Hand-over note, customer visit

The customer is a small maker of coding kits for schools, selling through education dealers. They want a small walking humanoid for teaching, delivered in its own carrying case with two spare battery packs. Pupils program it to walk, dance and gesture.

What we agreed:

- 2,000 sets a year. Factory cost aim €650 a set; dealers would ask about €1,600.
- 17 driven axes.
- It holds 100 g in each hand with the arms stretched out.
- Standing height 600 mm at most.
- The packed case goes on a school shelf 650 wide and 450 deep, with 220 mm clear above it. It weighs 5 kg at most, and the handle takes 180 N.
- The three packs together give a 40-minute lesson of walking. Pupils change them without tools.
- Supply is 11.1 V nominal, which the dealers' test benches are set for. The packs must pass UN 38.3, because dealers post them.
- It charges from the schools' 19 V, 1 A adapters (plug 5.5 x 2.1 mm) and is programmed over USB-C.
- One blow of the hand must cut power to all joints, and it must stay off until someone resets it.
- It will topple backwards from standing onto classroom floors. That must neither break it nor trip the stop.
- No joint may shear a child's finger.
- Dealers do the repairs. Any joint drive must come out with hand tools and without breaking a bonded joint.
- Use is indoors and dry.

Processes and suppliers are open.

**Design reasoning**

**What the joints must carry**

I budget 2.6 kg for the robot, or 25.5 N. Part masses are estimates until samples are weighed.

| Axis | Holding case | N m |
|---|---|---|
| Neck | turns about the upright spine | no weight moment |
| Shoulder pitch, roll | arm 3.1 N x 105 mm + 0.98 N x 178 mm | 0.50 |
| Elbow | part of the same arm | under 0.50 |
| Hip roll | one leg: 25.5 N x 36 mm | 0.92 |
| Hip pitch | bow of 60° on both feet, arms at the sides: 1.6 kg x 9.81 x 0.1 m x sin 60° / 2 | 0.68 |
| Knee | squat, thighs at 60°: 12.8 N x 55 mm | 0.70 |
| Ankle pitch | one foot, on the toe edge: 25.5 N x 81 mm | 2.07 |
| Ankle roll | one foot, on the side edge: 25.5 N x 42 mm | 1.07 |

**Seventeen axes and one servo**

1. *Axes.* One in the neck, three in each arm, five in each leg. A turning hip would cost the elbows, and gestures need those. The robot has to turn by letting its soles slip as it steps, which is to be tested.
2. *Drive.* One bus servo, 45.2 x 24.7 x 35 mm, serves every joint: 1.1 N m rated, 2.2 N m at its 2 A limit, 312°/s. Of these, only the toe-edge case exceeds the rating; a full bow or squat on one leg would too, at 1.4 N m. All stay below the peak, but the toe edge by only 6%, and ankle roll is only 3% under the rating, both on an estimated mass. If the weighed robot is heavier, its gait must keep the load further inside the soles' edges. A smaller servo would carry the arms, but would add a second nest and a second dealer spare. One type means 34,000 a year, which serves the cost aim.
3. *Torque path.* M2.5 screws in 2.8 mm holes on a 16 mm circle would let a link slip 1.1° each way (0.15 / 8). Horn and idler therefore carry a tapered tenon, 18 x 4 mm, and the screws only hold the link on. Where a servo lies flat in a limb, conical spigots enter sockets round its case screws: 67 N each at peak torque, about 11 MPa.

**Legs that stay short**

4. *Thigh.* Hip-pitch and knee servos in line need 70 mm between axes (2 x 35), and about 80 with a screw between them. The squat would then load the knee with 0.89 N m instead of 0.70. Turning the knee servo forward brings the axes to 63 mm.
5. *Ankle.* Pitch and roll axes at one height would need push rods and ball joints, or an overhung servo. I stack the servos crossed, 48 mm apart: 35 for one, 12.35 for half of the other, 0.65 between. The height limit allows it.
6. *Forks.* Yoke and shin are glass-filled nylon (PA6-GF30), because they are open forks that carry the robot's weight. Shoulder and foot forks are 2 mm aluminium 5052. A moulded ear takes 6 mm outside the horn face; at the foot a sheet ear takes about 4 with its screw heads. Neither sheet fork needs a mould.

**A trunk that opens for repair**

7. *Chassis.* Shells could hold the servos directly, but opening them would then release the joints. A nylon tub and cover hold the shoulder and hip servos instead. Four screws free the chest and four the face.
8. *Overhung outputs.* Neck and shoulder pitch drive from one side only. Each has a hollow hub in a 25 x 37 x 7 ball bearing (6805), and the leads run through the hub.
9. *Fingers.* The hip drum has a radius of 29 mm in a 30 mm socket. A nylon shutter closes the opening that the drum's wall leaves on the outer side, and wall and lip end in ramps that push a finger out. Behind the knee, a bend of 100° would leave a finger 8 mm. Lugs on the thigh, hidden in the shin's fork, stop the knee at 82° with 14 mm left, even when it sags without power. The drive ends at 80°, which costs 17 mm of squat.

**Stop and falls**

10. A latching 30 mm mushroom on the back cuts the servo supply, while the logic stays on. It stands 27 mm high, beyond the battery, so a fall would strike it first. A collar on the back shell stands 3 mm past it. Two notches, 15 mm deep, let thumb and finger twist it free.

**Power and leads**

11. Forty minutes at an estimated 3 A needs 2 Ah. One built-in battery would be 2.2 times the size of a 900 mAh pack, which already reaches 58 mm into the trunk. Three plug-in packs share the lesson. Two sprung tabs release each, at about 14 N a tab.
12. All servos at their limit draw 34 A. The pack gives 22 A continuously and 40 A for 10 s, behind a 30 A fuse. That fuse can carry even 34 A for minutes, so the controller must bring the sum back to 22 A within 10 s; this is still to be programmed. Seven chains leave the power board; a leg's four servos draw 8 A, which the plugs bear.
13. Bus leads that cross joints are 1 x 5 mm silicone ribbons with a rolling loop at the joint. The limbs' leads are gripped on both sides of it, the neck's only in the head. Neck and shoulder pitch have hard stops to protect theirs.

**The case**

14. A 2.5 mm ABS box of this size weighs about 1.9 kg. With robot and spares that makes 4.85 kg before any padding. Moulded bead foam is box and padding in one: 22.5 l x 55 g = 1.24 kg.
15. Plates behind a 24 mm foam wall hold the handle. At 180 N they press on the foam with 0.18 MPa.

**Making, at 2,000 sets**

- Limb housings, shells and covers: injection-moulded PC-ABS, 2 to 2.2 mm walls, about 1° draft, halves that leave the mould mostly in a straight pull. Left and right limbs share the same halves, so 12 moulds do the work of 24; this serves the cost aim.
- Chassis, shins, yokes, neck hub, handle: moulded PA6-GF30. Bearing seats on hubs and cups are moulded oversize and turned.
- Battery housings: flame-retardant PC-ABS V0. Belly panel, chest strip, wrist bands, soles and latch housings: ABS. Hinge leaves and hip shutters: PA6. Sliders: acetal. Visor: smoked PC.
- Sheet forks: laser-cut, bent, tapped.
- Case: moulded foam. Sole pads: die-cut rubber. Hinge pins: brass. Latch springs: stainless wire.
- Boards: FR4, placed and soldered.
- Bought: servos, cells with protection board, bearings, buttons, sockets, plugs, loudspeaker, microphone, screws.

**Assembly and service**

1. Plug leads into the servos on the bench.
2. Close ankles, thighs and upper arms round their servos; add feet, shins, yokes and forearms.
3. Screw the neck's hub and servo to the chassis, lay in the shoulder and hip servos, and screw on the cover.
4. Add shoulder cups, bearings, forks and arms, then hip shutters, drums and legs.
5. Lay the chassis in the back shell; add boards; close chest and helmet.
6. Plug in a pack, test, and pack the case.

Repair runs backwards. Shoulder caps and sole pads have holes over the screws, and the other bonded trim stays on its own half. A knee cap in one piece would lap both halves of the thigh and lock in the hip-pitch and knee servos, so it is split along the seam, which leaves a visible line.

**Check against the brief**

- 17 axes: met.
- 100 g a hand: met on torque, 0.50 of 1.1 N m. The hand is a fixed hook; how well it keeps an object is to be tested.
- Height: met, 526 mm.
- Shelf: met, 570 x 387 x 185 mm with handle and hinges.
- Mass: met by estimate, 4.2 kg.
- Handle, 180 N: to be tested.
- 40 minutes: to be tested; about 15 minutes a pack expected.
- Tool-free pack change, 11.1 V, USB-C: met.
- Adapter: met by rating, as the charger draws 0.6 of its 1 A; the charging circuit is to be tested.
- UN 38.3: to be tested on the finished pack.
- Stop by one blow, latched: met for thumb or fingers; to be tested for the edge of the hand, which sinks in only along the notches; missed for a flat palm, which meets the collar first. With no brakes, the robot then sags. The button must move to the chest, where a backward fall cannot reach it, and leave its collar on the back, where a fall would otherwise strike the battery first; room among the boards and in the case lid is to be worked out, and a fall forwards may trip it.
- Fall: a flat floor cannot reach the mushroom, so the stop is met. Strength is to be tested; sharp corners at screw tubes and neck notch may yield on a hard floor, and must be rounded first.
- Fingers: missed between the legs, where the hip has no shutter; it needs one there too, and the roll must stop where that no longer closes the gap. Servo and lead leave it little room, so most of the outward roll may go; whether the rest is enough to walk and dance is to be tested. Elsewhere to be tested; the knee's fold can still squeeze a finger thicker than the 14 mm that its stop leaves, so the stop must come earlier or the shin's back be cut away before release.
- Drives out with hand tools and no bond broken: met, though the neck's drive needs the shoulder servos out first.
- Dry indoor use: met; there are no seals beyond the servos' closed gear cases.
- €650: not costed; suppliers' prices must settle it before the moulds are ordered, as 17 servos at €38 each would already take €646. One servo type, shared moulds and sheet forks serve it.

Other trade-offs: spares charge one at a time in the robot, over an hour each. The lid stays up by hinge friction only near upright.

**Next steps**

The model that follows does not yet have the stop button on the chest, the shutter and roll stop between the legs, the wider gap behind the knee or the rounded corners, and is not released before they are drawn and work.

design.py (build123d, millimetres) builds the pieces and their assembly, and ends with product, the parts list, where each made piece names the folder of its shop programs. Its other words: bodies: what moves as one, the first standing still; joins: how the copies of a body hold; joints: a tree, each at 0 in the pose drawn; stops: copies that meet at the end of a range; followers: pushed along until they touch; springs: their two ends; cables: drawn only; order: each copy with the way it comes from, and how far; show: about six seconds of the product at work; pushed: stays until it is moved on; yearly: how many are made in a year; spec: the ratings, loads, sizes and flows of such a product; drives: what moves each axis; tools: tool points with their payload; balances: it walks, flies, swims or balances. Part 1 of 4:

FILE: design.py
"""A 17-axis teaching humanoid lying in its foam case, with two spare battery packs."""

import math
from bisect import bisect
from collections import defaultdict
from functools import cache
from itertools import accumulate

from build123d import *


# Outlines are lists of corners (x, y, radius) or of the circles (x, y, radius) that a belt would run round.
# Rows of a sculpted shell are (x, half width, back, front, fullness).

# ---- Mouldings
WALL = 2
DRAFT, RIB_DRAFT, FOAM_DRAFT = 1, 0.6, 1.2
RIB = 1.2
PLAY = 0.15  # a side, round a nested part
GLUE = 0.05
LEAD_IN = 0.4
BEYOND = 55  # ribs and bosses are drawn this far from the seam, and trimmed to their shell
BOSS_D, TUBE_D, SINK_D, SOCKET = 5, 7.4, 4.8, 1.2  # a tapped boss enters the foot of the tube that takes the screw's head
TAP_PILOT, TAP_CLEAR, TAP_DEPTH = 1.6, 2.5, 8.5  # for tapping screws 2.2
BODY_JOINT, LINK_JOINT, SHIN_JOINT = 16, 9, 15  # how far past the seam tube and boss meet

# ---- Bus servo, the same in all joints
SERVO_NEAR, SERVO_FAR, SERVO_W, SERVO_T = 10.2, 35, 24.7, 35
LAND_X, LAND_Z = 27, 14.5  # the far end is stepped down for its screws
LAND_HOLES, LAND_THREAD = [(31.5, -8.2), (31.5, 8.2)], 7.5
SPIGOT_D, SPIGOT_H, SPIGOT_FLANK = 4.8, 1.3, 10  # the housing's tapered spigots stand in a socket round each hole: 11 MPa at the peak torque
HORN_D, HORN_Z, HORN_T, HORN_PCD = 20, 20.5, 4.5, 16
TENON_L, TENON_W, TENON_H, TENON_FLANK, TENON_TURN = 18, 4, 1.6, 10, 45  # a tapered tenon across horn and idler, between their holes
HORN_CLEAR, HORN_SINK = 2.8, 5.5  # for pan heads ISO 7045 M2.5
CHANNEL_Y, CHANNEL_W, CHANNEL_X, SOCKET_Y = 6.8, 9, 4, 9.6  # a plug and its lead lie in a channel along each side
HORN_SIDE, FAR_SIDE = 1, -1  # one socket faces the horn, the other the far end
SOCKET_MOUTHS, SOCKET_L = {HORN_SIDE: 22, FAR_SIDE: 17}, 6
PLUG, PLUG_NOSE, PLUG_PITCH = (10, 5.4, 8.4), (4.5, 4, 7.6), 2.5  # three-pole Nano-Fit plug, 8 A: length, thickness and width of body and nose
PLUG_BARB, COUPLER = (1.6, 3.4, 0.5), (12, 9.8)  # where the barb begins and ends, and its height; length and width of a socket on a lead
HOUSING = 19.6  # half thickness of a link that holds servos
FORK = 26.5  # half width of a moulded fork
BEARING_BORE, BEARING_D, BEARING_W, BEARING_LIP = 25, 37, 7, 33.2  # ball bearing 6805
SHEET, BEND_R, FORK_THREAD, FORK_CLEAR = 2, 2, 2, 2.4
FORK_Z = HORN_Z + PLAY  # the inside of a sheet fork

# ---- Skeleton
TRUNK_Z = 111
SHOULDER_X, SHOULDER_Y, UPPER_ARM, ARM_SPLAY = -95, 99, 102, 8.5
HIP_X, HIP_Y, HIP_Z, LEG_SPLAY = 3, 36, -4, 3
HIP_DROP, THIGH, SHIN, KNEE_BEND = 38, 63, 75, 19
ANKLE_DROP, ANKLE_OUT = 48, 10
SHOULDER_SERVO_Y, NECK_SERVO_X, HIP_SERVO_TURN, KNEE_SERVO_TURN = 22.5, -195, 135, 105

# ---- Head
HEAD_WALL = 2.2
HEAD_ROWS = [(-258, 67, -51, 51, 2.2), (-190, 64, -49, 49, 2.2), (-176, 58, -46, 46, 2.2), (-167, 53, -43, 43, 2.2), (-153, 47, -39, 39, 2.2)]
HEAD_ENDS = dict(start=(52, "dome"), end=(7, "dome"))
HEAD_SEAM = (-165, 125, 1.4, 0.6)  # groove round the helmet's rim: place at the chin, radius, width, depth
CHIN = (3, 15, 0.6)  # sunk facet under the groove: its distance from it, its lower edge and its depth
VISOR = [(-182, 0, 120), (-205, 61, 10), (-229, 38, 45), (-240, 0, 45), (-229, -38, 45), (-205, -61, 10)]
VISOR_SUNK, VISOR_PROUD, VISOR_LEDGE = 1, 0.4, 2.5
EAR_X, EAR_D, EAR_Y, EAR_TOP = -204, 32, 59, 71
NECK_HOLE = 31
NECK_FIN = (3, 18.5, 18)  # width, radius and start of a fin on the hub, which stops the head at 84 degrees each way
CRADLE_X, NECK_CLAMPS = 11, (20.5, 24)  # the neck servo's ribs, and where one of them grips its lead and the eyes'
HEAD_SCREWS = [(x, s * y) for x, y in ((-232, 36), (-176, 42)) for s in (-1, 1)]
EYE_BOARD, EYE_X, EYE_Z = (38, 50), -205, 20
EYE_SCREWS = [(-190, s * 20) for s in (-1, 1)]

# ---- Trunk
TRUNK_WALL = 2.2
TRUNK_ROWS = [
    (-152, 54, -41, 42, 2.8), (-118, 61, -45, 47, 3.3), (-90, 63, -47, 49, 3.6),
    (-58, 60, -44, 45, 2.8), (-34, 56, -40, 40, 2.4), (8, 44, -35, 35, 2.2),
]
TRUNK_ENDS = dict(start=(14, "dome"), end=(26, "dome"))
# radius and place along the ring round each shoulder, with its groove
COLLAR = [(43, 40), (42.5, 56), (41.5, 56.6), (41.3, 58), (41.8, 58.8), (38.5, 69.5)]
SOCKET_R, SOCKET_Z = 30, 28.5  # room for a hip drum
SOCKET_BACK = 32  # behind, it runs right through the skin
HIP_LIP, HIP_LIP_Z = (143, 176), 22  # a ramped lip follows the drum between these angles from straight down, and laps its shutter
BELLY = [(-58, -31, 21), (-21, -24, 26), (-6, 0, 18), (-21, 24, 26), (-58, 31, 21)]
STRIP, STRIP_W, STRIP_EYES = (-141, -58.4), 8, [(-134, 13), (-116, 14)]
STRIP_GROOVE, HIP_SCOOP = (-108, -60, 1.6, 0.3), [(-11, 13, 0.8), (-11, 21, 0.8), (-3, 12, 0.8)]
MIC_X, MIC_Z, MIC_HOLE = -116, 41, 2.6
TRIM_SUNK, TRIM_PROUD = 0.8, 0.4
TRUNK_SCREWS = [(x, s * y) for x, y in ((-135, 46), (-46, 47)) for s in (-1, 1)]
BAY_X, BAY_RIM, BAY_DEPTH, BAY_PLAY = -62, -54, 5, 0.25
PANEL_X, PANEL_Y, STOP_X = -97, {"power": 22, "charge": 0, "usb": -22}, -125
GUARD_R, GUARD_PROUD, GUARD_EDGE = 20.5, 3, 0.7  # a collar rises from the plinth's round end, and stands past the stop's mushroom
GUARD_NOTCH, GUARD_CORNER = (80, 15, 10), 5  # two notches for the fingers: their angle at the rim, their depth and their flare
# round the bay, buttons and sockets
PLINTH = [(STOP_X - GUARD_R, GUARD_R, GUARD_R), (-109, GUARD_R, 10), (-109, 40, 8), (-86, 40, 10), (-78, 31, 10), (-39.3, 31, 6)]
PLINTH_ROOT = -33
SPEAKER_AT, SPEAKER_Z, SPEAKER_HOLES = (-123.5, 30.5), -32, [(0, 1), (3.5, 6), (6.8, 12)]  # radius and count of each ring of holes

# ---- Buttons, sockets, loudspeaker and microphone as sold
PANEL_D, PANEL_THREAD_L, PANEL_HEAD, PANEL_HEAD_H, PANEL_NUT = 12, 12, 14, 1.5, (14, 3)  # buttons and sockets have an M12 neck
PUSH_DEPTH, PUSH_D, PUSH_RAISE, PUSH_TRAVEL = 18, 9, 0.3, 1.5
STOP_D, STOP_COLLAR, STOP_NUT, STOP_DEPTH = 16, (20, 5), (20, 4), 20  # the emergency stop has an M16 neck
MUSHROOM, STOP_STEM, STOP_RISE, STOP_TRAVEL = (30, 14), 13, 27, 4  # its head lies sunk in its guard
TAG_X, TAG_L = 2.5, 5
JACK_DEPTH, JACK_MOUTH, JACK_PIN, JACK_REACH = 14, 6.3, 2, 10  # for a DC plug 5.5 x 2.1
USB_DEPTH, USB_MOUTH, USB_TONGUE, USB_REACH = 16, (8.34, 2.56), (6.69, 0.7), 6.2  # USB Type-C receptacle
SPEAKER_D = 20  # outside diameter
SPEAKER_H = 4  # depth over all
SPEAKER_RIM = 1.6  # width of the gasket on the rim
SPEAKER_RIM_H = 0.5  # gasket thickness
SPEAKER_TRAY = 2  # basket depth, rim to floor
SPEAKER_FLOOR = 14.6  # diameter of the basket's floor
SPEAKER_CUP = 10  # magnet cup diameter
SPEAKER_VENT = 1.6  # vents in the floor
ELECTRET_MIC_D = 6  # diameter of the can
ELECTRET_MIC_H = 2.7  # height of the can, without terminals and cloth (0.2)
ELECTRET_MIC_FELT = 4.4  # diameter of the dust cloth
ELECTRET_MIC_PORT = 0.8  # sound hole under the cloth
ELECTRET_MIC_PITCH = 2.2  # between the terminals
ELECTRET_MIC_PAD = 1.3  # solder pad
ELECTRET_MIC_PAD_T = 0.2  # how far the solder stands out behind
ELECTRET_MIC_PIN_D = 0.4  # pin diameter (a capsule without pins: within the solder)
ELECTRET_MIC_PIN_L = 0.2  # how far the pins stand out behind (without pins: the solder's height)

# ---- Chassis and boards
CHASSIS_WALL, CHASSIS_TOP, CHASSIS_END, CHASSIS_HIP = 2.2, -140, -29, (-6, 5.5)
CHASSIS_W = SHOULDER_SERVO_Y + LAND_Z + CHASSIS_WALL
CHASSIS_Z, COVER_Z, LOW_RIBS = HIP_Z - LAND_Z, SERVO_W / 2 + PLAY, -9  # the top of the floor, of the walls, and of the ribs that leads cross
CHASSIS_SCREWS = [(x, s * y) for x, y in ((-120, 46), (-58, 45)) for s in (-1, 1)]
CHASSIS_PLAY = 0.4  # more room in the ears, for the nylon's shrinkage and swelling; the shoulder bearings locate the chassis
COVER_SCREWS = [(-116, 0), *((x, s * 31.5) for x in (-134, -78, -36) for s in (-1, 1))]
COVER_NOTCH, COVER_LOOP, COVER_WINDOW = (-126, 26), (-108, -85, 20), (-44, -33, 3, 20)  # ways for the leads
FLOOR_WINDOW = (-129, -99, 15, 31)  # through it the arm's lead is plugged into the shoulder servo
ARM_CLAMP, LEG_CLAMP = (-110, 36.2), (-9, 1.8)  # slits in the floor's edge and in the cover's tongue, which grip the limbs' leads
NECK_PAD, NECK_WAY, NECK_SCREW_Y = 24, 11, 17.5
BOARD, POWER_BOARD, BOARD_X, BOARD_PITCH, BOARD_HOLE, BOARD_T = (72, 50), (72, 56), -81, (63, 40), 2.7, 1.6
POWER_Z, STANDOFF, STANDOFF_AF, INSERT = 17.5, 11, 5, (3.5, 4)
EDGE_X, EDGE_Y, POWER_Y = BOARD[0] / 2, BOARD[1] / 2, POWER_BOARD[1] / 2
CHARGER_X, CHARGER_Y = 52, 0  # the power board's corner runs out this far, for the charger
CHAINS = {"neck": (-EDGE_X, 0, 180)} | {
    f"{side} {chain}": (x, s * POWER_Y, s * 90) for side, s in (("left", 1), ("right", -1)) for chain, x in (("arm", -20), ("hip", -6.5), ("leg", 7))
}
SOCKETS = CHAINS | {  # the middle of each socket's mouth on its board, and the way it faces
    "buttons": (20.5, POWER_Y, 90), "charge": (44, -POWER_Y, -90), "link": (EDGE_X, 7, 0),
    "eyes": (-EDGE_X, 10, 180), "speaker": (-15, EDGE_Y, 90), "microphone": (-15, -EDGE_Y, -90), "usb": (4, 1 - EDGE_Y, -90),
    "lights": (0, EYE_BOARD[1] / 2, 90), "gauge": (-14, 7, 90),
}
SOCKET_PEGS = (3.2, 2.5, 1.7)  # Nano-Fit: the pegs' place behind the mouth and to each side, and their holes
BUS_D, SIGNAL_D, USB_D, BATTERY_D = 1.4, 1, 2, 1.2  # flat leads of 0.5 and 0.14 mm2 a core, a screened lead, and sleeved flat braid of 2.5 mm2
FLEX_D, FLEX_W = 1, 5  # a lead that crosses a joint is a high-flex silicone ribbon with three flat braids of 0.5 mm2
CLAMP_SLIT, CLAMP_T = 0.8, 1.6  # a slit in a rib squeezes it by a fifth
SERVO_CLAMP = (2.5, 14.9, 136)  # where it is gripped beside a servo's nose, and its heading there

# ---- Shoulder
HUB_BORE, HUB_COLLAR, HUB_SEAT = 21.8, 28.6, 9  # the bearing's seat begins HUB_SEAT from the horn
HUB_WINDOW = (8.6, PLUG[2] + 2, HUB_SEAT - 0.7)  # where it begins in the floor, its width and its height: a plug passes
SEAT_D, SEAT_STOCK = BEARING_BORE + 0.04, 0.3  # the seat is moulded over size, and turned to a press fit
CUP_FLOOR, CUP_R = 24, 27
CUP_LUG, SHOULDER_STOP = (23, 27.5, 6, 4.3), 123  # radii, width and height of a lug that meets a rib of the back shell at this angle
CUP_RIM = [(28.3, 22), (31.8, 29.6), (35, 27.5), (37, 27.5), (37, 28.6), (31.5, 32), (30.3, 32)]
WEB_WINGS, WEB_SCREWS, WEB_PEGS, WEB_HOLE = (24, 13), [(-19.5, 0), (19.5, 0)], [(-19, -7.5), (19, 7.5)], 14
GROMMET_BORE, GROMMET_D, GROMMET_LIP = 11, 17, 1.5  # it lines the hole in the fork's web, and a plug passes it
FORK_W, PADDLE_R = 24, 21.5
DISC_R, DISC_TOP, CAP_T = 23.5, 27, 2.8
CAP_X, CAP_SIZE, CAP_SCREWS = -5, (24, 27), [(-5 + x, y) for x in (-8, 8) for y in (-11, 11)]

# ---- Arm
UPPER_ARM_BELT = [(0, 0, 19.5), (36, -117, -100), (UPPER_ARM, 0, 17), (36, 117, -100)]
UPPER_ARM_EDGE, UPPER_ARM_BAND = 3.5, (27, 76, 7, 0.3)  # a shallow band runs down the front
UPPER_ARM_SCOOP, SCOOP_DEPTH = [(12, 22, 0), (15, 12, 3), (74, 12, 12), (90, 22, 0)], 0.6  # along both front edges, seen from the side
UPPER_ARM_SCREWS = [(45, 0), (57, 0)]
FOREARM_R, FOREARM_H, ELBOW_ROOM, BAND_X, BAND_T = 23, 25.5, 18.2, (30, 36), 1.4
HAND_H, HAND_EDGE = 27, 3
HAND = [(36, -27, 4), (109, -27, 27), (109, 26, 15), (89.5, 26, 4), (91, -15, 11), (60, -15, 11), (60, 14, 10), (83, 14, 4), (83, 27, 6), (36, 27, 4)]
FOREARM_SCREWS, FOREARM_JOINT = [(22, -15.5), (22, 15.5), (71, 20.5), (99, 12), (93, -16.5)], -14

# ---- Leg
DRUM_R, DRUM_FLAT, DRUM_OUT, DRUM_IN = 29, 13.5, 126, 78  # its wall runs so many degrees out and in from straight down
DRUM_SCREW, DRUM_RAMP = (9.4, 22.9), 6.5  # the wall's end is a ramp over so many degrees
# A shutter inside the drum closes the gap between its wall and the trunk's lip at every angle. It turns on the horn, and a pin of the drum
# takes it along by the ends of a slot
SHUTTER_R, SHUTTER_ARC, SHUTTER_Z, SHUTTER_TRAVEL = (24.4, 26.3), (101, 147.5), (17.9, 20.1), 46.8
SHUTTER_RING, SHUTTER_PLATE, SHUTTER_LUG = 12.8, (19.5, 284), (8, 12, 14.6, 14)  # the lug rests on the servo's side
SHUTTER_PIN, SHUTTER_GUIDE = (3, 16, 160), (23.2, 24.5, 82, 168)  # the pin's diameter, radius and angle; a rib of the other half
HIP_ROLL = (-21, 70)
DRUM_KEYS, DRUM_KEY_W, DRUM_KEY_H = [(-16, -5.5), (5.5, 12)], 4, 1.2  # they lie in a groove under each tab of the yoke
YOKE_R, YOKE_BAR, TAB_R, TAB_T, TAB_REACH = 17.5, 6, 15, 3, 20
THIGH_PROFILE = [(-17.5, -17.5, 17.5), (81, -18.5, 18), (81, 12, 25), (72, 42.5, 6), (25, 31.5, 60), (-17.5, 15, 17)]
THIGH_CROWN = [0, 0, 0, 3, 5, 0]  # how far each corner falls away toward the sides
THIGH_FACET, THIGH_NOTCH = (2.4, 45), [(11, 19.5, 0.6), (11, 28, 0.6), (25, 25, 0.6)]  # between front and side: its reach on the side, its slope
THIGH_SCREWS, HIP_CLAMP = [(45, -10), (42.5, 9)], (11, 15.2, -7)
KNEE_CAP = [(27, -5, 5), (51, -10, 3), (51, -17.5, 3), (70, -17.5, 6), (70, 17.5, 6), (51, 17.5, 3), (51, 10, 3), (27, 5, 5)]
KNEE_CAP_T, KNEE_PEGS, KNEE_DIMPLES = 1.6, [43, 58], [(35, 9, 7), (48, 8, 6), (60, 4, 3.4)]
KNEE_STOP, KNEE_LUG = 82, (13, 16, 4.5, 22)  # at this bend a lug on each side of the thigh meets the shin's rib: its radii, width and top
SLOT_W = 11  # the leads pass through a slot round each end of the thigh and the top of the ankle, in part
SHIN_PROFILE = [(-21, -22, 21), (38, -18.5, 70), (93, -19, 18), (93, 21, 18), (42, 28, 130), (-21, 20, 19.5)]
SHIN_BRIDGE, SHIN_SCREWS = (30, 53), [(36, 19.5), (47, 19.5)]
SHIN_GUSSET = (31, 23, 8)  # a gusset inside each side plate: its place, its length and its height
SHIN_CLAMPS, SHIN_CLAMP_Y, COUPLER_AT = (32.5, 51), -14, (37, -6)  # the knee's and the ankle's lead are gripped, and plugged together
ANKLE_R, ANKLE_HALF, ANKLE_STEP = 17.5, 20, 23
ANKLE_RIBS = [(11, 14.5), (16, 21)]
FOOT_ROWS = [(-22, 21, -31, 33, 3.2), (-7, 22, -33, 37, 3), (5, 31, -41, 55, 2.6), (21, 40, -49, 73, 2.6), (35, 44, -53, 83, 2.6)]
FOOT_TOP, FOOT_SLOT, FOOT_SLOT_DEPTH = (12, "z"), 21.7, 25
SOLE_TOP, SOLE_BOTTOM, PAD_T = -35, -40, 1.5
SOLE_SEAT, SOLE_RIB = SOLE_TOP, 1.5  # the fork stands on a grid of ribs as high as the rim
SOLE_RIBS_X, SOLE_RIBS_Y = (-11, -5.5, 0, 5.5, 11), (-26, -17, -10, 0, 10, 17, 30, 50)
PAD_HOLE = 6  # the sole's screws are reached through the pad
SOLE_PAD = [(-22, 81, 24), (-42, 42, 60), (-42, -30, 30), (-20, -51, 22), (20, -51, 22), (42, -30, 30), (42, 42, 60), (22, 81, 24)]
SOLE_SCREWS = [(s * x, y) for x, y in ((18, 64), (20, -38)) for s in (-1, 1)]
FOOT_FORK_W, FOOT_FORK_SCREWS = 26, [(x, y) for x in (-7.5, 7.5) for y in (-10, 10)]

# ---- Battery pack
PACK_L, PACK_W, PACK_H, PACK_END, PACK_WALL = 54, 40, 21, 17.5, 1.6
PACK_FOOT = (43, 27, 58)
PACK_BUTTON, PACK_LIGHTS = (0, 6, 15), [(8.5 * (k - 1.5), -9) for k in range(4)]
BUTTON_SEAT, BUTTON_FLANGE, BUTTON_GAP, BUTTON_TRAVEL = 18.8, 1.2, 0.4, 0.8  # the switch closes 0.25 past the gap
CUSHION = (12.6, 16.6)
PACK_TAB, PACK_TAB_H, PACK_TAB_T, PACK_BARB = 19, 15, 1.1, (0.9, 2.5)  # 14 N on each tab lets the pack go
PACK_GRIP, PACK_NOTCH = (11.5, 0.5), (10, 11, 0.5)  # a ridge across each tab, and a notch in one long side
PACK_SCREWS, GAUGE_BOARD, GAUGE_Z, GAUGE_T, TACT_H = [(-21.8, 13), (21.8, -13)], (49.6, 32), 10.4, 1, 5.1
GAUGE_CORNER = (9.1, 7.4)  # two corners of the board are cut back for the lid's bosses
LID_SCREWS, LID_JOINT, LID_STOPS = [(22, 14.9), (-22, -14.9)], 3.8, (9, 16.9)  # screws from below draw four ribs onto the flange
# The cells lie in a foam sleeve and between two foam pads, 1.8 or more from every wall: they may swell by a tenth
CELLS, SLEEVE_W, SLEEVE_T, CELL_PAD = (34.5, 18.5, 54), 24, 2, (6, 30)
CONTACTS, CONTACT_BLOCK, CONTACT_SUNK, CONTACT_SCREW = (16, 8), (30, 10, 7), 2, 12.2  # nose, body, how far it lies sunk in the foot
CONTACT_TAG = (9, 6.5, 3)  # a solder tag on each long side of the block, and its height above the seat
BLADE, BLADE_IN, BLADES = (0.8, 5), 6, [3.5 * (k - 1.5) for k in range(4)]  # minus, plus, plus, minus
BLADE_PIN, BLADE_PINS = 1.3, [(x, y) for x in BLADES for y in (-2, 2)]

# ---- Case
CASE_L, CASE_W, BASE_H, LID_H, CASE_R, CASE_EDGE, LID_OPEN = 570, 340, 125, 60, 30, 11, 76
HINGE_X, HINGE_L, LEAF_W, LEAF_T, KNUCKLE = 147, 172, 18, 3, (5.5, 6)
HINGE_PIN, HINGE_BORE, HINGE_LAND = 3, 2.91, 2  # a reamed land in each knuckle grips the pin, and keeps the lid upright
LATCH_X, LATCH_W, LATCH_BACK_W, LATCH_H, LATCH_DEEP, LATCH_PROUD, LATCH_WALL = 186, 33, 37, 27, 14.5, 0.5, 1.5
SLIDER, LATCH_SLIDE, LATCH_TONGUE = (23, 21.2), 5, 3  # the back is solvent-bonded into the frame by a tongue
CATCH_Y, CATCH_T, CATCH_W, CATCH_NECK, CATCH_HEAD = 11.1, 3, 12, 4.6, (-6.5, -10.5)
# The latch's spring pushes with 3 N when shut and 5 N when open
SPRING_WIRE, SPRING_D, SPRING_COILS, SPRING_FREE, SPRING_FITTED, SPRING_SEAT = 0.5, 6, 9, 25.5, 17, (13, -17, -5.9)
HANDLE_SPAN, HANDLE_BOW, HANDLE_Z, HANDLE_H, HANDLE_T, HANDLE_POST = 188, 43, 78, 20, 7, (82, 11, 20)
HANDLE_R, HANDLE_UNDER_R, HANDLE_RIM, HANDLE_MOUNT = 120, 121, (2, 0.6), (24, 25, 9)
ANCHOR_PLATE, ANCHOR_DEEP, ANCHOR_STEM = (22, 28), 24, 18  # a plate behind the case's front wall holds each post
HINGE_Y, ANCHOR = CASE_W / 2 + 1.5, (140, 1.6, 12)  # a fin under each leaf is bonded into the foam
SPARE_PACKS, EMPTY_BAYS = [(-169, 115, -90), (157, 127, 0)], [(-235, 114, -90), (157, -111, 0)]  # place and turn
GUN_MARKS = [(-45, -75), (123, -92), (266, -121), (266, 132), (-243, 156), (-45, 156), (-245, -158)]
LID_GUN_MARKS = [(262, 122), (262, -130), (202, 0), (-258, -92), (-46, 152), (-46, -74), (-261, 68)]


# ======== Outlines and drafted bodies


def lean(height, draft):
    return abs(height) * math.tan(math.radians(draft))


def rect(x0, x1, y0, y1, r=0):
    return [(x0, y0, r), (x1, y0, r), (x1, y1, r), (x0, y1, r)]


def centred(length, width, r=0, x=0, y=0):
    return rect(x - length / 2, x + length / 2, y - width / 2, y + width / 2, r)


def polar(r, angle):
    return r * math.cos(math.radians(angle)), r * math.sin(math.radians(angle))


def both(half):
    """A symmetric outline from the corners on one side of the x axis."""
    return half + [(x, -y, r) for x, y, r in reversed(half) if y]


def mirrored(corners):
    return [(x, -y, r) for x, y, r in corners]


def belt(circles):
    """The corners of a belt that runs anticlockwise round circles; a negative radius is a hollow."""
    ways = [
        math.atan2(b[1] - a[1], b[0] - a[0]) - math.asin((b[2] - a[2]) / math.dist(a[:2], b[:2]))
        for a, b in zip(circles, circles[1:] + circles[:1])
    ]
    corners = []
    for k, (x, y, r) in enumerate(circles):
        turn = math.copysign(math.copysign(1, r) * (ways[k] - ways[k - 1]) % math.tau, r)
        parts = math.ceil(abs(turn) / 2)
        reach = r / math.cos(turn / parts / 2)
        corners += [(x + reach * math.sin(way := ways[k - 1] + turn * (i + 0.5) / parts), y - reach * math.cos(way), abs(r)) for i in range(parts)]
    return corners


def outline(corners, inset=0, z=0):
    """The closed wire round the corners, moved in by inset, at height z."""
    if sum(a[0] * b[1] - a[1] * b[0] for a, b in zip(corners, corners[1:] + corners[:1])) < 0:
        corners = corners[::-1]
    points, arcs, edges = [Vector(x, y, z) for x, y, _ in corners], [], []
    for k, p in enumerate(points):
        a, b = (p - points[k - 1]).normalized(), (points[(k + 1) % len(points)] - p).normalized()
        turn = math.atan2(a.cross(b).Z, a.dot(b))
        p += Vector(-a.Y - b.Y, a.X + b.X) * (inset / (1 + a.dot(b)))
        r = corners[k][2] and max(corners[k][2] - inset * math.copysign(1, turn), 0.3)
        run = r * math.tan(abs(turn) / 2)
        arcs.append((p - a * run, p + (b - a).normalized() * (math.hypot(r, run) - r), p + b * run))
    for before, (start, middle, end) in zip(arcs[-1:] + arcs, arcs):
        if (start - before[2]).length > 1e-5:
            edges.append(Edge.make_line(before[2], start))
        if (end - start).length > 1e-5:
            edges.append(Edge.make_three_point_arc(start, middle, end))
    return Wire(edges)


def prism(corners, z0, z1, inset=0, edge=0, draft=DRAFT):
    """The outline extruded from z0 to z1, narrowing by the draft, with the edge at z1 rounded."""
    with BuildPart() as body:
        with BuildSketch():
            add(Face(outline(corners, inset)))
        extrude(amount=abs(z1 - z0), taper=draft)
        if edge:
            fillet(body.faces().sort_by(Axis.Z)[-1].edges(), edge)
    return Pos(0, 0, z0) * (body.solid() if z1 > z0 else body.solid().mirror(Plane.XY))


def tray(corners, side, height, edge, inset=0):
    """The body of a half shell above (side 1) or below (-1) its rim; with an inset, the room in it, which reaches past the rim."""
    return prism(corners, -side * bool(inset), side * (height - inset), inset, max(edge - inset, 0.5))


def rod(x, y, d, z0, z1):
    return Solid.make_cylinder(d / 2, abs(z1 - z0), Plane((x, y, min(z0, z1))))


def post(x, y, d, tip, root, draft=RIB_DRAFT):
    """A boss or core pin, d across at its tip and thicker toward its root."""
    return Solid.make_cone(d / 2, d / 2 + lean(root - tip, draft), abs(root - tip), Plane((x, y, tip), z_dir=(0, 0, root - tip)))


def peg(x, y, d, tip, root):
    """A post with a lead-in at its tip."""
    up = math.copysign(LEAD_IN, root - tip)
    return Pos(x, y) * turned([(0, tip), (d / 2 - LEAD_IN, tip), (d / 2, tip + up), (d / 2 + lean(root - tip, RIB_DRAFT), root), (0, root)])


def rib(corners, tip, root):
    """A rib or core blade that has this outline at its tip and thickens toward its root."""
    return prism(corners, root, tip, -lean(root - tip, RIB_DRAFT), draft=RIB_DRAFT)


def turned(profile):
    """A solid of revolution about z from points (radius, z)."""
    return Solid.revolve(Face(Wire.make_polygon([(r, 0, z) for r, z in profile])), 360, Axis.Z)


def fan(r, start, end):
    """Corners on the way round the origin from one angle to the other, outside the radius r."""
    steps = math.ceil((end - start) / 45)
    return [(*polar(1.1 * r, start + (end - start) * k / steps), 0) for k in range(steps + 1)]


def sector(r0, r1, start, end, root, tip):
    """A wall between two radii and two angles, which thins from its root to its tip."""
    step = lean(tip - root, RIB_DRAFT)
    wedge = prism([(0, 0, 0), *fan(r1 + 1, start, end)], root, tip, draft=RIB_DRAFT)
    return common(turned([(r0, root), (r1, root), (r1 - step, tip), (r0 + step, tip)]), wedge)


def along_x(solid):
    """Lays a solid's z along x, its x along y and its y along z."""
    return Plane.YZ.location * solid


def along_y(solid):
    """Lays a solid's z along y and its y along -z."""
    return Rot(-90, 0, 0) * solid


def point(at, *local):
    return [round(v, 4) for v in (at * Pos(*local)).position]


def cut(*solids):
    add(list(solids), mode=Mode.SUBTRACT)


def common(a, b):
    return Compound((a & b).solids())


# ======== Sculpted bodies


def section(x, y0, y1, z0, z1, n, slope, side, mid=0, rake=0):
    """The outline across X at x; n is 2 for an ellipse and more for a fuller shape. Both halves lean in from mid by slope, and along X by rake."""
    y, half, edges = (y0 + y1) / 2, (y1 - y0) / 2, []
    for high in (z1 - mid, z0 - mid):
        tilt = min(slope * abs(high), 0.6 * half)
        turns = [k * math.pi / 400 for k in range(401)]
        rise = [abs(math.sin(t)) ** (2 / n) if 0 < k < 400 else 0 for k, t in enumerate(turns)]
        fine = [
            Vector(x + rake * abs(high) * r, y + (half - tilt * r) * math.copysign(abs(math.cos(t)) ** (2 / n), math.cos(t)), mid + high * r)
            for t, r in zip(turns, rise)
        ]
        run = [0, *accumulate((b - a).length for a, b in zip(fine, fine[1:]))]
        spots = [(bisect(run, s := run[-1] * k / 12) - 1, s) for k in range(1, 12)]
        points = [fine[0], *(fine[i] + (fine[i + 1] - fine[i]) * ((s - run[i]) / (run[i + 1] - run[i])) for i, s in spots), fine[-1]]
        ways = [Vector(way * rake * abs(high), -tilt, way * high).normalized() * (run[-1] / 12) for way in (1, -1)]
        edges.append(Edge.make_spline(points, ways, parameters=list(range(13)), scale=False))
    return Wire([edges[side < 0], Edge.make_line((x, y0, mid), (x, y1, mid))] if side else edges)


def rounded(row, depth, how):
    """Rows that close an end over depth, as a "dome" or as a barrel about "z"."""
    x, y0, y1, z0, z1, n = row
    steps = [
        (f, f if how == "dome" else 1 - 0.07 * math.sqrt(1 - f * f) - 0.2 * (1 - f) ** 4)
        for f in (0.12, 0.2, 0.3, 0.4, 0.5, 0.6, 0.7, 0.8, 0.87, 0.93, 0.97, 0.99, 1)
    ]
    return [(x + depth * (1 - math.sqrt(1 - f * f)), y0 * f, y1 * f, z0 * g, z1 * g, n) for f, g in steps]


def even(rows, count=22):
    """Rows at even steps, on curves that pass through the given ones and never overshoot them."""
    steps = [math.hypot(b[0] - a[0], max(abs(v - u) for u, v in zip(a[1:5], b[1:5]))) for a, b in zip(rows, rows[1:])]
    rates = [[(v - u) / h for u, v in zip(a, b)] for a, b, h in zip(rows, rows[1:], steps)]
    slopes = [rates[0], *([2 * p * q / (p + q) if p * q > 0 else 0 for p, q in zip(a, b)] for a, b in zip(rates, rates[1:])), rates[-1]]
    out = []
    for i in range(count):
        s, k = i * sum(steps) / (count - 1), 0
        while k < len(steps) - 1 and s > steps[k]:
            s, k = s - steps[k], k + 1
        t, h = s / steps[k], steps[k]
        out.append([
            (1 + 2 * t) * (1 - t) ** 2 * a + t * (1 - t) ** 2 * h * p + t * t * (3 - 2 * t) * b + t * t * (t - 1) * h * q
            for a, b, p, q in zip(rows[k], rows[k + 1], slopes[k], slopes[k + 1])
        ])
    return out


def sculpted(rows, inset=0, start=None, end=None, side=0, draft=1.5):
    """A smooth solid along X through rows, or its half above or below z = 0. With an inset it is the room inside, which reaches past rim and open end."""
    rows = [(x, -half, half, back, front, n) for x, half, back, front, n in rows]
    near = lambda k: (rows[max(k - 1, 0)], rows[min(k + 1, len(rows) - 1)])
    slope = lambda k, i: (near(k)[1][i] - near(k)[0][i]) / (near(k)[1][0] - near(k)[0][0])
    rows = [(r[0], *(r[i] + inset * math.hypot(1, slope(k, i)) * (1 if i % 2 else -1) for i in range(1, 5)), r[5]) for k, r in enumerate(rows)]
    for way, how in ((1, start), (-1, end)):
        first, *rest = rows[::way]
        first = (first[0] + way * (inset if how else -bool(inset)), *first[1:])
        rows = ((rounded(first, way * max(how[0] - inset, 1), how[1]) if how else [first]) + rest)[::way]
    rows = even(rows)
    steep = [min(math.hypot(1, slope(k, 2)), 4) for k in range(len(rows))]
    rakes = [lean(side, draft) * (max(1 - k / 3, 0) - max(1 - (len(rows) - 1 - k) / 3, 0)) for k in range(len(rows))]  # draft on the two end faces
    return Solid.make_loft([section(*r, lean(s, draft), side, -side * bool(inset), rake) for r, s, rake in zip(rows, steep, rakes)])


# ======== Features that many mouldings share


def screw_tubes(points, side, top, joint, within=None, play=0):
    """Tubes from the shell's floor to the joint, sunk from outside for the heads of tapping screws. Play widens tube, socket and hole."""
    tubes = [post(x, y, TUBE_D + play, joint - side * SOCKET, side * (top - 1)) for x, y in points]
    add([common(t, within) for t in tubes] if within else tubes)
    if within and side * joint < 0:  # their feet stand past the rim
        add([post(x, y, TUBE_D + play, joint - side * SOCKET, 0) for x, y in points])
    for x, y in points:
        cut(
            post(x, y, SINK_D, joint + side * WALL, side * (top + 1)),
            post(x, y, BOSS_D + 0.2 + play, joint, joint - side * (SOCKET + 1)),
            rod(x, y, TAP_CLEAR + play, joint - side, joint + side * 3),
        )


def screw_bosses(points, side, top, joint, within=None, depth=TAP_DEPTH):
    """Bosses from the shell's floor to the joint, cored for tapping screws."""
    bosses = [peg(x, y, BOSS_D, joint, side * (top - 1)) for x, y in points]
    add([common(b, within) for b in bosses] if within else bosses)
    cut(*(post(x, y, TAP_PILOT, joint + side * depth, joint - side) for x, y in points))


def spigot(x, y, side, land=LAND_Z, height=SPIGOT_H):
    """The cone that enters a servo's land from the side."""
    return post(x, y, SPIGOT_D - 2 * lean(height, SPIGOT_FLANK), land - side * height, land + side * 0.2, SPIGOT_FLANK)


def lead_slit(side, z=0):
    """Half of the slit that grips a lead which runs along x at the height z."""
    return prism(centred(CLAMP_T + 1, CLAMP_SLIT), z - side, z + side * (FLEX_W / 2 + 0.2), -0.04)


def lead_clamp(side, top, y0, y1, z=0):
    """A rib across the lead from y0 to y1. The ribs of both halves meet on the lead when the housing is closed."""
    return rib(rect(-CLAMP_T / 2, CLAMP_T / 2, y0, y1), z, side * (top - 1)) - lead_slit(side, z)


def servo_seat(at, side, screwed, within, top=HOUSING, clamps=()):
    """Where a servo lies flat in a housing: ribs at its sides, and two posts with spigots on its lands, which take its screws or
    only bear on it. On the sides named in clamps, the rib at its nose grips its lead too."""
    flank, (u, v, heading) = SERVO_W / 2 + 0.12, SERVO_CLAMP
    ribs = [
        rib(rect(x - RIB / 2, x + RIB / 2, s * flank, s * (flank + 6.4)), side * 11, side * (top - 1))
        for x in (-1.3, 20) for s in (-1, 1) if x > 0 or s not in clamps
    ]
    posts = [post(x, y, 7 if screwed else 5.8, side * LAND_Z, side * (top - 1)) for x, y in LAND_HOLES]
    nest = rib(centred(20, SERVO_W + 0.1), side * top, -side)
    add([common(at * solid, within) for solid in ribs + posts])
    add([at * spigot(x, y, side, side * LAND_Z) for x, y in LAND_HOLES])
    for s in clamps:
        add(at * (Pos(u, s * v) * Rot(0, 0, s * heading) * lead_clamp(side, HOUSING, -s * 3.8, s * 4.8) - nest))
    for x, y in LAND_HOLES:
        cut(at * rod(x, y, 2.3 if screwed else 2.6, 0, side * (SERVO_T / 2)))
        if screwed:
            cut(at * post(x, y, 4.5, side * (LAND_Z + WALL), side * (top + 1)))
    cut(at * rod(0, 0, HORN_D + 1.4, side * 10, side * (top + 1)))


KEY = Rot(0, 0, TENON_TURN)  # in this frame a horn's tenon lies along y


def tenon(side, z, height):
    """The tenon that stands on the face z. Its pocket has the same taper, so that the screws draw it home without play."""
    return KEY * prism(centred(TENON_W, TENON_L, TENON_W / 2), z - side, z + side * height, -lean(1, TENON_FLANK), draft=TENON_FLANK)


def horn_seat(at, side, top):
    """Where a fork bears on a horn: a pad with a pocket for the horn's tenon and two sunk screw holes."""
    pads = [(at, centred(8.6, HORN_PCD + 8.6, 4.3)), (at * KEY, centred(TENON_W + 4, TENON_L + 4, TENON_W / 2 + 2))]
    add([place * rib(corners, side * HORN_Z, side * (top - 1)) for place, corners in pads])
    cut(at * tenon(side, side * HORN_Z, top - WALL - HORN_Z))
    for y in (-HORN_PCD / 2, HORN_PCD / 2):
        cut(at * rod(0, y, HORN_CLEAR, side * (HORN_Z - 1), side * top), at * post(0, y, HORN_SINK, side * (HORN_Z + WALL), side * (top + 1)))


def tenon_slot(axis, turn, edge):
    """The slot in a sheet fork's ear that a tenon slides along: it has a lead-in at the ear's edge, and its end stops the horn on the axis."""
    w = TENON_W / 2 + 0.05
    corners = both([(-TENON_L / 2 - 0.05, w, w), (edge - 4, w, 4), (edge + 2, w + 1.6, 0)])
    return [(*point(Pos(0, axis) * Rot(0, 0, turn), x, y)[:2], r) for x, y, r in corners]


def land_screw_holes(at, side, reach):
    """Sunk holes through a wall, for the screws in a servo's land."""
    return [
        at * (rod(x, y, 2.3, side * (LAND_Z - 1), side * (LAND_Z + 3)) + post(x, y, 4.5, side * (LAND_Z + WALL), side * reach)) for x, y in LAND_HOLES
    ]


def bearing_saddle(at, side, within, lips, reach=22):
    """Two ribs that take half of a bearing's outer ring, with 0.05 of play and a lead-in at the seam. Bevelled lips hold the ring along
    its axis, at the ends named in lips. The axis is y in at, the bearing's middle the origin."""
    r, lip = BEARING_D / 2 + 0.05, BEARING_LIP / 2
    half = {s: BEARING_W / 2 + (0.2 if s in lips else 2) for s in (-1, 1)}
    ribs = [rib(centred(2 * reach, 2 * RIB, y=s * (BEARING_W / 2 - (0 if s in lips else 0.5))), 0, side * BEYOND) for s in (-1, 1)]
    flank = lambda s: [(0, s * BEARING_W), (lip, s * BEARING_W), (lip, s * (half[s] + 0.3)), (r, s * half[s])]
    seat = turned(flank(1) + flank(-1)[::-1])
    mouth = prism([(-r - 0.8, side, 0), (r + 0.8, side, 0), (r - 0.4, -3 * side, 0), (0.4 - r, -3 * side, 0)], -half[-1], half[1], draft=0)
    add([common(at * solid.cut(along_y(seat), along_y(mouth)), within) for solid in ribs])


def lead_slot(x, r0, r1, angles, side, z=0, width=SLOT_W):
    """The notch that makes half of a slot round a housing's end, between two angles about the axis at x."""
    a, b = angles
    steps = math.ceil((b - a) / 45)
    corners = [polar(r0, a), *(polar(r1, a + (b - a) * k / steps) for k in range(steps + 1)), polar(r0, b), polar(r0 / 2, (a + b) / 2)]
    return prism([(x + u, v, 0) for u, v in corners], z - side, z + side * width / 2, draft=2)


# ======== Bought parts


def servo_socket(side):
    """The frame of a servo's socket: the origin lies in its mouth, x points into it and y toward the latch."""
    return Pos(SOCKET_MOUTHS[side], side * SOCKET_Y) * Rot(0, 0, 90 - 90 * side)


def socket_room():
    """The room for a plug's nose, with the groove for its key and the window that its barb snaps into."""
    (length, thick, wide), (start, end, _) = PLUG_NOSE, PLUG_BARB
    return [
        prism(rect(-1, length + 0.2, -thick / 2 - 0.1, thick / 2 + 0.1), -wide / 2 - 0.1, wide / 2 + 0.1, draft=0),
        prism(rect(-1, length + 0.2, -PLUG[1] / 2, 0), 0.9, 2.6, draft=0),
        prism(rect(start - 0.05, end + 0.2, 0, PLUG[1]), -1.6, 1.6, draft=0),
    ]


def make_bus_plug():
    (length, thick, wide), (reach, nose_t, nose_w), (start, end, high) = PLUG, PLUG_NOSE, PLUG_BARB
    with BuildPart() as plug:  # the barb sits on a tongue that a thumb presses down; the crimped contacts are left out
        add(prism(rect(-length, 0, -thick / 2, thick / 2, 0.4), -wide / 2, wide / 2, draft=0))
        add(prism(rect(-1, reach, -nose_t / 2, nose_t / 2, LEAD_IN), -nose_w / 2, nose_w / 2, draft=0))
        add(prism(rect(-1, reach - 0.5, 0.1 - thick / 2, 0), 1, 2.5, draft=0))
        add(prism([(start, 0, 0), (end, 0, 0), (end, nose_t / 2, 0), (start + 0.3, nose_t / 2 + high, 0), (start, nose_t / 2 + high, 0)], -1.5, 1.5, draft=0))
        cut(*(along_x(rod(0, k * PLUG_PITCH, 1.7, -length, reach)) for k in (-1, 0, 1)))
    return plug.part


def make_bus_coupler():
    length, wide = COUPLER
    with BuildPart() as coupler:
        add(prism(rect(0, length, -PLUG[1] / 2 - 0.6, PLUG[1] / 2), -wide / 2, wide / 2, draft=0))
        cut(*socket_room(), *(along_x(rod(0, k * PLUG_PITCH, 1.7, SOCKET_L, length)) for k in (-1, 0, 1)))
    return coupler.part


def make_servo_case():
    with BuildPart() as case:
        add(prism(
            [(-SERVO_NEAR, -SERVO_W / 2, 8), (SERVO_FAR, -SERVO_W / 2, 2), (SERVO_FAR, SERVO_W / 2, 2), (-SERVO_NEAR, SERVO_W / 2, 8)],
            -SERVO_T / 2,
            SERVO_T / 2,
            draft=0,
        ))
        for s in (-1, 1):
            cut(prism(rect(LAND_X, SERVO_FAR + 1, -SERVO_W, SERVO_W), s * LAND_Z, s * SERVO_T, draft=0))
            cut(rod(0, 0, HORN_D + 1, s * (HORN_Z - HORN_T - 0.3), s * SERVO_T))
            for x, y in LAND_HOLES:
                cut(rod(x, y, 2, s * (LAND_Z - LAND_THREAD), s * SERVO_T), spigot(x, y, s, s * LAND_Z, SPIGOT_H + 0.2))
            near, far = sorted((SOCKET_MOUTHS[s], SOCKET_MOUTHS[s] + s * SOCKET_L))
            for x0, x1 in ((CHANNEL_X, near), (far, SERVO_FAR + 1)):
                cut(prism(rect(x0, x1, s * CHANNEL_Y, s * SERVO_W), -CHANNEL_W / 2, CHANNEL_W / 2, draft=0))
            cut(*(servo_socket(s) * room for room in socket_room()))
        Cylinder(4.03, SERVO_T, mode=Mode.SUBTRACT)
    return case.part


def make_servo_output():
    with BuildPart() as output:  # shaft, horn and idler; the idler runs on a pin of its own
        Cylinder(4, 2 * (HORN_Z - HORN_T))
        for s in (-1, 1):
            horn = rod(0, 0, HORN_D, s * (HORN_Z - HORN_T), s * HORN_Z)
            add([horn.chamfer(LEAD_IN, None, horn.edges().filter_by(GeomType.CIRCLE)), tenon(s, s * HORN_Z, TENON_H)])
        with PolarLocations(HORN_PCD / 2, 4):
            Cylinder(1.25, 2 * HORN_Z, mode=Mode.SUBTRACT)
    return output.part


@cache
def pan_screw(d, length, head, height):
    with BuildPart() as screw:
        add(turned([
            (0, -length), (d * 0.36, -length), (d / 2, 0.3 - length), (d / 2, 0),
            (head / 2, 0), (head / 2, height * 0.5), (head * 0.3, height), (0, height),
        ]))
        with Locations((0, 0, height)):  # cross recess
            Box(head * 0.55, d * 0.25, height, mode=Mode.SUBTRACT)
            Box(d * 0.25, head * 0.55, height, mode=Mode.SUBTRACT)
    return screw.part


def make_horn_screw():
    return pan_screw(2.5, 6, 5, 2.1)


def make_short_screw():
    return pan_screw(FORK_THREAD, WALL + SHEET, 4, 1.6)


def make_tab_screw():
    return pan_screw(2.5, 8, 5, 2.1)


def make_servo_screw():
    return pan_screw(2, 8, 4, 1.6)


def make_shell_screw():
    return pan_screw(2.2, 9.5, 4.2, 1.8)


def make_board_screw():
    return pan_screw(2.2, 6.5, 4.2, 1.8)


def ring(bore, outside, width):
    with BuildPart() as part:
        add(rod(0, 0, outside, 0, width))
        cut(rod(0, 0, bore, 0, width))
        chamfer(part.edges().filter_by(GeomType.CIRCLE).filter_by(lambda edge: round(2 * edge.radius, 1) in (BEARING_BORE, BEARING_D)), 0.3)
    return part.part


def make_bearing_inner_ring():
    return ring(BEARING_BORE, 28.8, BEARING_W)


def make_bearing_outer_ring():
    return ring(28.9, BEARING_D, BEARING_W)


def make_short_standoff():
    with BuildPart() as part:
        with BuildSketch():
            RegularPolygon(STANDOFF_AF / 2, 6, major_radius=False)
        extrude(amount=STANDOFF)
        cut(rod(0, 0, 2.5, STANDOFF - 7, STANDOFF))
        add(rod(0, 0, 2.5, -6, 0))
    return part.part


def make_insert():
    with BuildPart() as insert:
        add(rod(0, 0, INSERT[0], -INSERT[1], 0))
        cut(rod(0, 0, 2.5, -INSERT[1], 0))
    return insert.part


def make_grommet():
    bore, groove, lip = GROMMET_BORE / 2, WEB_HOLE / 2, GROMMET_D / 2
    side = [(groove, SHEET / 2), (lip, SHEET / 2), (lip - 0.5, SHEET / 2 + GROMMET_LIP), (bore + 0.5, SHEET / 2 + GROMMET_LIP), (bore, SHEET / 2)]
    with BuildPart() as grommet:
        add(turned(side + [(r, -z) for r, z in reversed(side)]))
    return grommet.part

def make_speaker_basket():
    a, b, g = SPEAKER_D / 2 - SPEAKER_RIM - 0.8, SPEAKER_FLOOR / 2, -SPEAKER_RIM_H
    with BuildPart() as basket:
        with BuildSketch(Plane.XZ):  # 0.5 mm sheet, pressed to a tray with a flat rim
            with BuildLine():
                Polyline((0, -SPEAKER_TRAY), (b, -SPEAKER_TRAY), (a, g), (SPEAKER_D / 2, g), (SPEAKER_D / 2, g - 0.5), (a + 0.5, g - 0.5), (b + 0.4, -SPEAKER_TRAY - 0.5), (0, -SPEAKER_TRAY - 0.5), close=True)
            make_face()
        revolve(axis=Axis.Z)
        with PolarLocations((SPEAKER_CUP + SPEAKER_FLOOR) / 4, 6):
            Cylinder(SPEAKER_VENT / 2, 100, mode=Mode.SUBTRACT)
        with Locations((0, 0, -SPEAKER_H)):
            Cylinder(SPEAKER_CUP / 2, SPEAKER_H - SPEAKER_TRAY, align=(Align.CENTER, Align.CENTER, Align.MIN))  # the magnet in its cup
        fillet(basket.edges().group_by(Axis.Z)[0], 0.5)
    return basket.part


def make_speaker_cone():
    a, g, c = SPEAKER_D / 2 - SPEAKER_RIM, -SPEAKER_RIM_H, SPEAKER_CUP * 0.36
    roll, low = 0.07 * SPEAKER_D, -SPEAKER_TRAY + 0.6
    with BuildPart() as cone:
        with BuildSketch(Plane.XZ):  # rim, roll, cone and dome: one curve drawn twice, 0.25 mm apart
            with BuildLine():
                for up in (0, 0.25):
                    Line((a - 0.02, g + up), (a - 0.8, g + up))
                    ThreePointArc((a - 0.8, g + up), (a - 0.8 - roll / 2, g + up + 0.1 * roll), (a - 0.8 - roll, g + up))
                    Line((a - 0.8 - roll, g + up), (c, low + up))
                    ThreePointArc((c, low + up), (c / 2, low + up + 0.19 * c), (0, low + up + 0.25 * c))
                Line((a - 0.02, g), (a - 0.02, g + 0.25))
                Line((0, low + 0.25 * c), (0, low + 0.25 * c + 0.25))
            make_face()
        revolve(axis=Axis.Z)
    return cone.part


def make_speaker_gasket():
    with BuildPart() as gasket:
        Cylinder(SPEAKER_D / 2, SPEAKER_RIM_H, align=(Align.CENTER, Align.CENTER, Align.MAX))
        Cylinder(SPEAKER_D / 2 - SPEAKER_RIM, SPEAKER_RIM_H, align=(Align.CENTER, Align.CENTER, Align.MAX), mode=Mode.SUBTRACT)
    return gasket.part


def make_speaker_terminals():
    wide = (SPEAKER_FLOOR - SPEAKER_CUP) / 2 - 0.6
    with BuildPart() as terminals:
        with Locations((0, -(SPEAKER_FLOOR + SPEAKER_CUP) / 4, -SPEAKER_TRAY - 0.5)):
            Box(SPEAKER_CUP * 0.38, wide, 0.6, align=(Align.CENTER, Align.CENTER, Align.MAX))
        with Locations((-SPEAKER_CUP * 0.1, -(SPEAKER_FLOOR + SPEAKER_CUP) / 4, -SPEAKER_TRAY - 1.1), (SPEAKER_CUP * 0.1, -(SPEAKER_FLOOR + SPEAKER_CUP) / 4, -SPEAKER_TRAY - 1.1)):
            Cylinder(min(wide, SPEAKER_CUP * 0.2) * 0.4, 0.2, align=(Align.CENTER, Align.CENTER, Align.MAX))  # solder
    return terminals.part


def make_electret_mic_can():
    with BuildPart() as can:
        Cylinder(ELECTRET_MIC_D / 2, ELECTRET_MIC_H, align=(Align.CENTER, Align.CENTER, Align.MIN))
        fillet(can.edges().group_by(Axis.Z)[-1], 0.25)
        fillet(can.edges().group_by(Axis.Z)[0], 0.15)  # the edge is rolled over the board
        Cylinder(ELECTRET_MIC_D / 2 - 0.6, 0.2, align=(Align.CENTER, Align.CENTER, Align.MIN), mode=Mode.SUBTRACT)
        with Locations((0, 0, 0.2)):
            Cylinder(ELECTRET_MIC_D / 2 - 0.2, ELECTRET_MIC_H - 0.4, align=(Align.CENTER, Align.CENTER, Align.MIN), mode=Mode.SUBTRACT)
        with Locations((0, 0, ELECTRET_MIC_H)):
            Cylinder(ELECTRET_MIC_PORT / 2, 1, mode=Mode.SUBTRACT)
    return can.part


def make_electret_mic_cloth():
    with BuildPart() as cloth:
        with Locations((0, 0, ELECTRET_MIC_H)):
            Cylinder(ELECTRET_MIC_FELT / 2, 0.2, align=(Align.CENTER, Align.CENTER, Align.MIN))
    return cloth.part


def make_electret_mic_board():
    with BuildPart() as board:
        with Locations((0, 0, 0.2)):
            Cylinder(ELECTRET_MIC_D / 2 - 0.2, 0.4, align=(Align.CENTER, Align.CENTER, Align.MIN))
    return board.part


def make_electret_mic_terminals():
    with BuildPart() as terminals:
        with Locations((-ELECTRET_MIC_PITCH / 2, 0, 0.2), (ELECTRET_MIC_PITCH / 2, 0, 0.2)):
            Cylinder(ELECTRET_MIC_PAD / 2, ELECTRET_MIC_PAD_T + 0.2, align=(Align.CENTER, Align.CENTER, Align.MAX))
            Cylinder(ELECTRET_MIC_PIN_D / 2, ELECTRET_MIC_PIN_L + 0.2, align=(Align.CENTER, Align.CENTER, Align.MAX))
        with Locations((ELECTRET_MIC_PITCH / 2, 0, 0.2)):  # the track that joins ground to the can
            Box(ELECTRET_MIC_D / 2 - 0.6 - ELECTRET_MIC_PITCH / 2, ELECTRET_MIC_PAD / 2, 0.05, align=(Align.MIN, Align.CENTER, Align.MAX))
    return terminals.part


def solder_tags(depth):
    with BuildPart() as tags:
        with Locations(*((s * TAG_X, 0, -depth - TAG_L / 2) for s in (-1, 1))):
            Box(0.5, 2.2, TAG_L)
        cut(along_x(rod(0, 2 - depth - TAG_L, 1.2, -PANEL_D, PANEL_D)))
    return tags.part


def panel_body(depth, tags):
    """The head and the threaded neck of a button or socket, and its solder tags. The panel's outer face is z = 0."""
    with BuildPart() as body:
        add(rod(0, 0, PANEL_HEAD, 0, PANEL_HEAD_H))
        chamfer(body.edges().sort_by(Axis.Z)[-1], 0.8)
        add([rod(0, 0, PANEL_D, -PANEL_THREAD_L, 0), rod(0, 0, PANEL_D - 2, -depth, 0)])
        if tags:
            add(solder_tags(depth))
    return body.part


def make_power_switch():
    with BuildPart() as switch:
        add(panel_body(PUSH_DEPTH, True))
        cut(rod(0, 0, PUSH_D + 0.2, PANEL_HEAD_H - 2.6 - PUSH_TRAVEL, PANEL_HEAD_H))
    return switch.part


def make_power_button():
    with BuildPart() as button:
        add(rod(0, 0, PUSH_D, PANEL_HEAD_H - 2.5, PANEL_HEAD_H + PUSH_RAISE))
        fillet(button.edges().sort_by(Axis.Z)[-1], 0.25)
    return button.part


def make_stop_switch():
    collar, high = STOP_COLLAR
    with BuildPart() as switch:
        add(rod(0, 0, collar, 0, high))
        fillet(switch.edges().sort_by(Axis.Z)[-1], 1.2)
        add([rod(0, 0, STOP_D, -PANEL_THREAD_L, 0), rod(0, 0, STOP_D - 2, -STOP_DEPTH, 0), solder_tags(STOP_DEPTH)])
        cut(rod(0, 0, STOP_STEM + 0.2, -STOP_TRAVEL - 0.1, high))
    return switch.part


def make_stop_button():
    d, high = MUSHROOM
    with BuildPart() as button:
        add(rod(0, 0, d, STOP_RISE - high, STOP_RISE))
        fillet(button.edges().group_by(Axis.Z)[-1], high / 2)
        fillet(button.edges().group_by(Axis.Z)[0], 1.5)
        add(rod(0, 0, STOP_STEM, 0, STOP_RISE - 1))
    return button.part


def make_stop_nut():
    d, high = STOP_NUT
    with BuildPart() as nut:  # a ring with flutes for a tube key
        with BuildSketch(Plane.XY.offset(-WALL)):
            Circle(d / 2)
            Circle(STOP_D / 2 + 0.04, mode=Mode.SUBTRACT)
            with PolarLocations(d / 2, 12):
                Circle(0.8, mode=Mode.SUBTRACT)
        extrude(amount=-high)
    return nut.part


def make_charge_socket():
    with BuildPart() as socket:
        add(panel_body(JACK_DEPTH, True))
        cut(rod(0, 0, JACK_MOUTH, PANEL_HEAD_H - JACK_REACH, PANEL_HEAD_H))
        add(peg(0, 0, JACK_PIN, PANEL_HEAD_H - 1, PANEL_HEAD_H - JACK_REACH))
    return socket.part


def make_usb_socket():
    with BuildPart() as socket:
        add(panel_body(USB_DEPTH, False))
        cut(prism(centred(*USB_MOUTH, USB_MOUTH[1] / 2), PANEL_HEAD_H - USB_REACH, PANEL_HEAD_H, draft=0))
        add(prism(centred(*USB_TONGUE), PANEL_HEAD_H - USB_REACH, 0, draft=0))
    return socket.part


def make_panel_nut():
    with BuildPart() as nut:
        with BuildSketch(Plane.XY.offset(-WALL)):
            RegularPolygon(PANEL_NUT[0] / 2, 6, major_radius=False)
            Circle(PANEL_D / 2 + 0.04, mode=Mode.SUBTRACT)
        extrude(amount=-PANEL_NUT[1])
    return nut.part


def make_bay_connector():
    top = BAY_SEAT - POWER_Z  # the power board's underside, in the pack's frame
    with BuildPart() as block:  # four blades, each with two pins in the board
        add(prism(centred(*CONTACTS, 1), top, -PACK_FOOT[2] - 1, draft=0))
        for x in BLADES:
            blade = prism(centred(*BLADE, x=x), top, CONTACT_Z + BLADE_IN, draft=0)
            add(blade.chamfer(0.3, None, blade.edges().group_by(Axis.Z)[-1]))
        add([rod(x, y, BLADE_PIN - 0.2, top - BOARD_T - 1, top) for x, y in BLADE_PINS])
    return block.part


# ======== Head


@cache
def head_body(side, inset=0):
    return sculpted(HEAD_ROWS, inset, side=side, **HEAD_ENDS)


def head_openings(side):
    """The back half clears the neck hub's fin, so that the rim of the front half stops it."""
    return [
        along_x(rod(0, 0, NECK_HOLE if side > 0 else 2 * NECK_FIN[1] + 1.6, HEAD_ROWS[-1][0] - 4, HEAD_ROWS[-1][0] + 2)),
        *(along_y(rod(EAR_X, 0, EAR_D + 0.2, s * (EAR_Y - 2), s * EAR_TOP)) for s in (-1, 1)),
    ]


def helmet(side):
    """What both halves of the helmet have: the shell, the neck servo's cradle with the leads' clamps, and the bearing's saddle. The front half also gets the rim's groove."""
    middle, (x, r, width, depth) = head_body(side, HEAD_WALL / 2), HEAD_SEAM
    reach = SERVO_FAR if side < 0 else SERVO_NEAR
    nest = rib(centred(SERVO_T, SERVO_W, x=NECK_SERVO_X), side * (reach + PLAY), -side)
    x0 = NECK_SERVO_X + CRADLE_X
    clamp = rib(rect(x0 - RIB / 2, x0 + RIB / 2, -SERVO_W / 2 - 5, NECK_CLAMPS[-1] + 3), 0, side * BEYOND)
    groove = prism(centred(2 * RIB, 2 * SIGNAL_D + 0.3, x=x0, y=NECK_CLAMPS[1]), -side, side * CLAMP_SLIT / 2)
    ribs = [clamp.cut(Pos(x0, NECK_CLAMPS[0]) * lead_slit(side), groove)]
    if side < 0:
        ribs += [rib(centred(RIB, SERVO_W + 10, x=NECK_SERVO_X - CRADLE_X), 0, -BEYOND)]
        ribs += [rib(centred(SERVO_T + 8, RIB, x=NECK_SERVO_X, y=s * 7), -HORN_D / 2 - 5, -BEYOND) for s in (-1, 1)]
    with BuildPart() as shell:
        add(head_body(side))
        if side > 0:
            cut(
                common(
                    rod(x - r, 0, 2 * r + width, 6, 60) - rod(x - r, 0, 2 * r - width, 6, 60), prism(centred(50, 150, x=x), 0, 65, draft=0)
                ) - head_body(side, depth)
            )
        cut(head_body(side, HEAD_WALL), *head_openings(side))
        add([common(r - nest, middle) for r in ribs])
        bearing_saddle(Pos(NECK_SERVO_X + HORN_Z + HUB_SEAT + BEARING_W / 2, 0, 0) * Rot(0, 0, 90), side, middle, (-1, 1))
    return shell.part
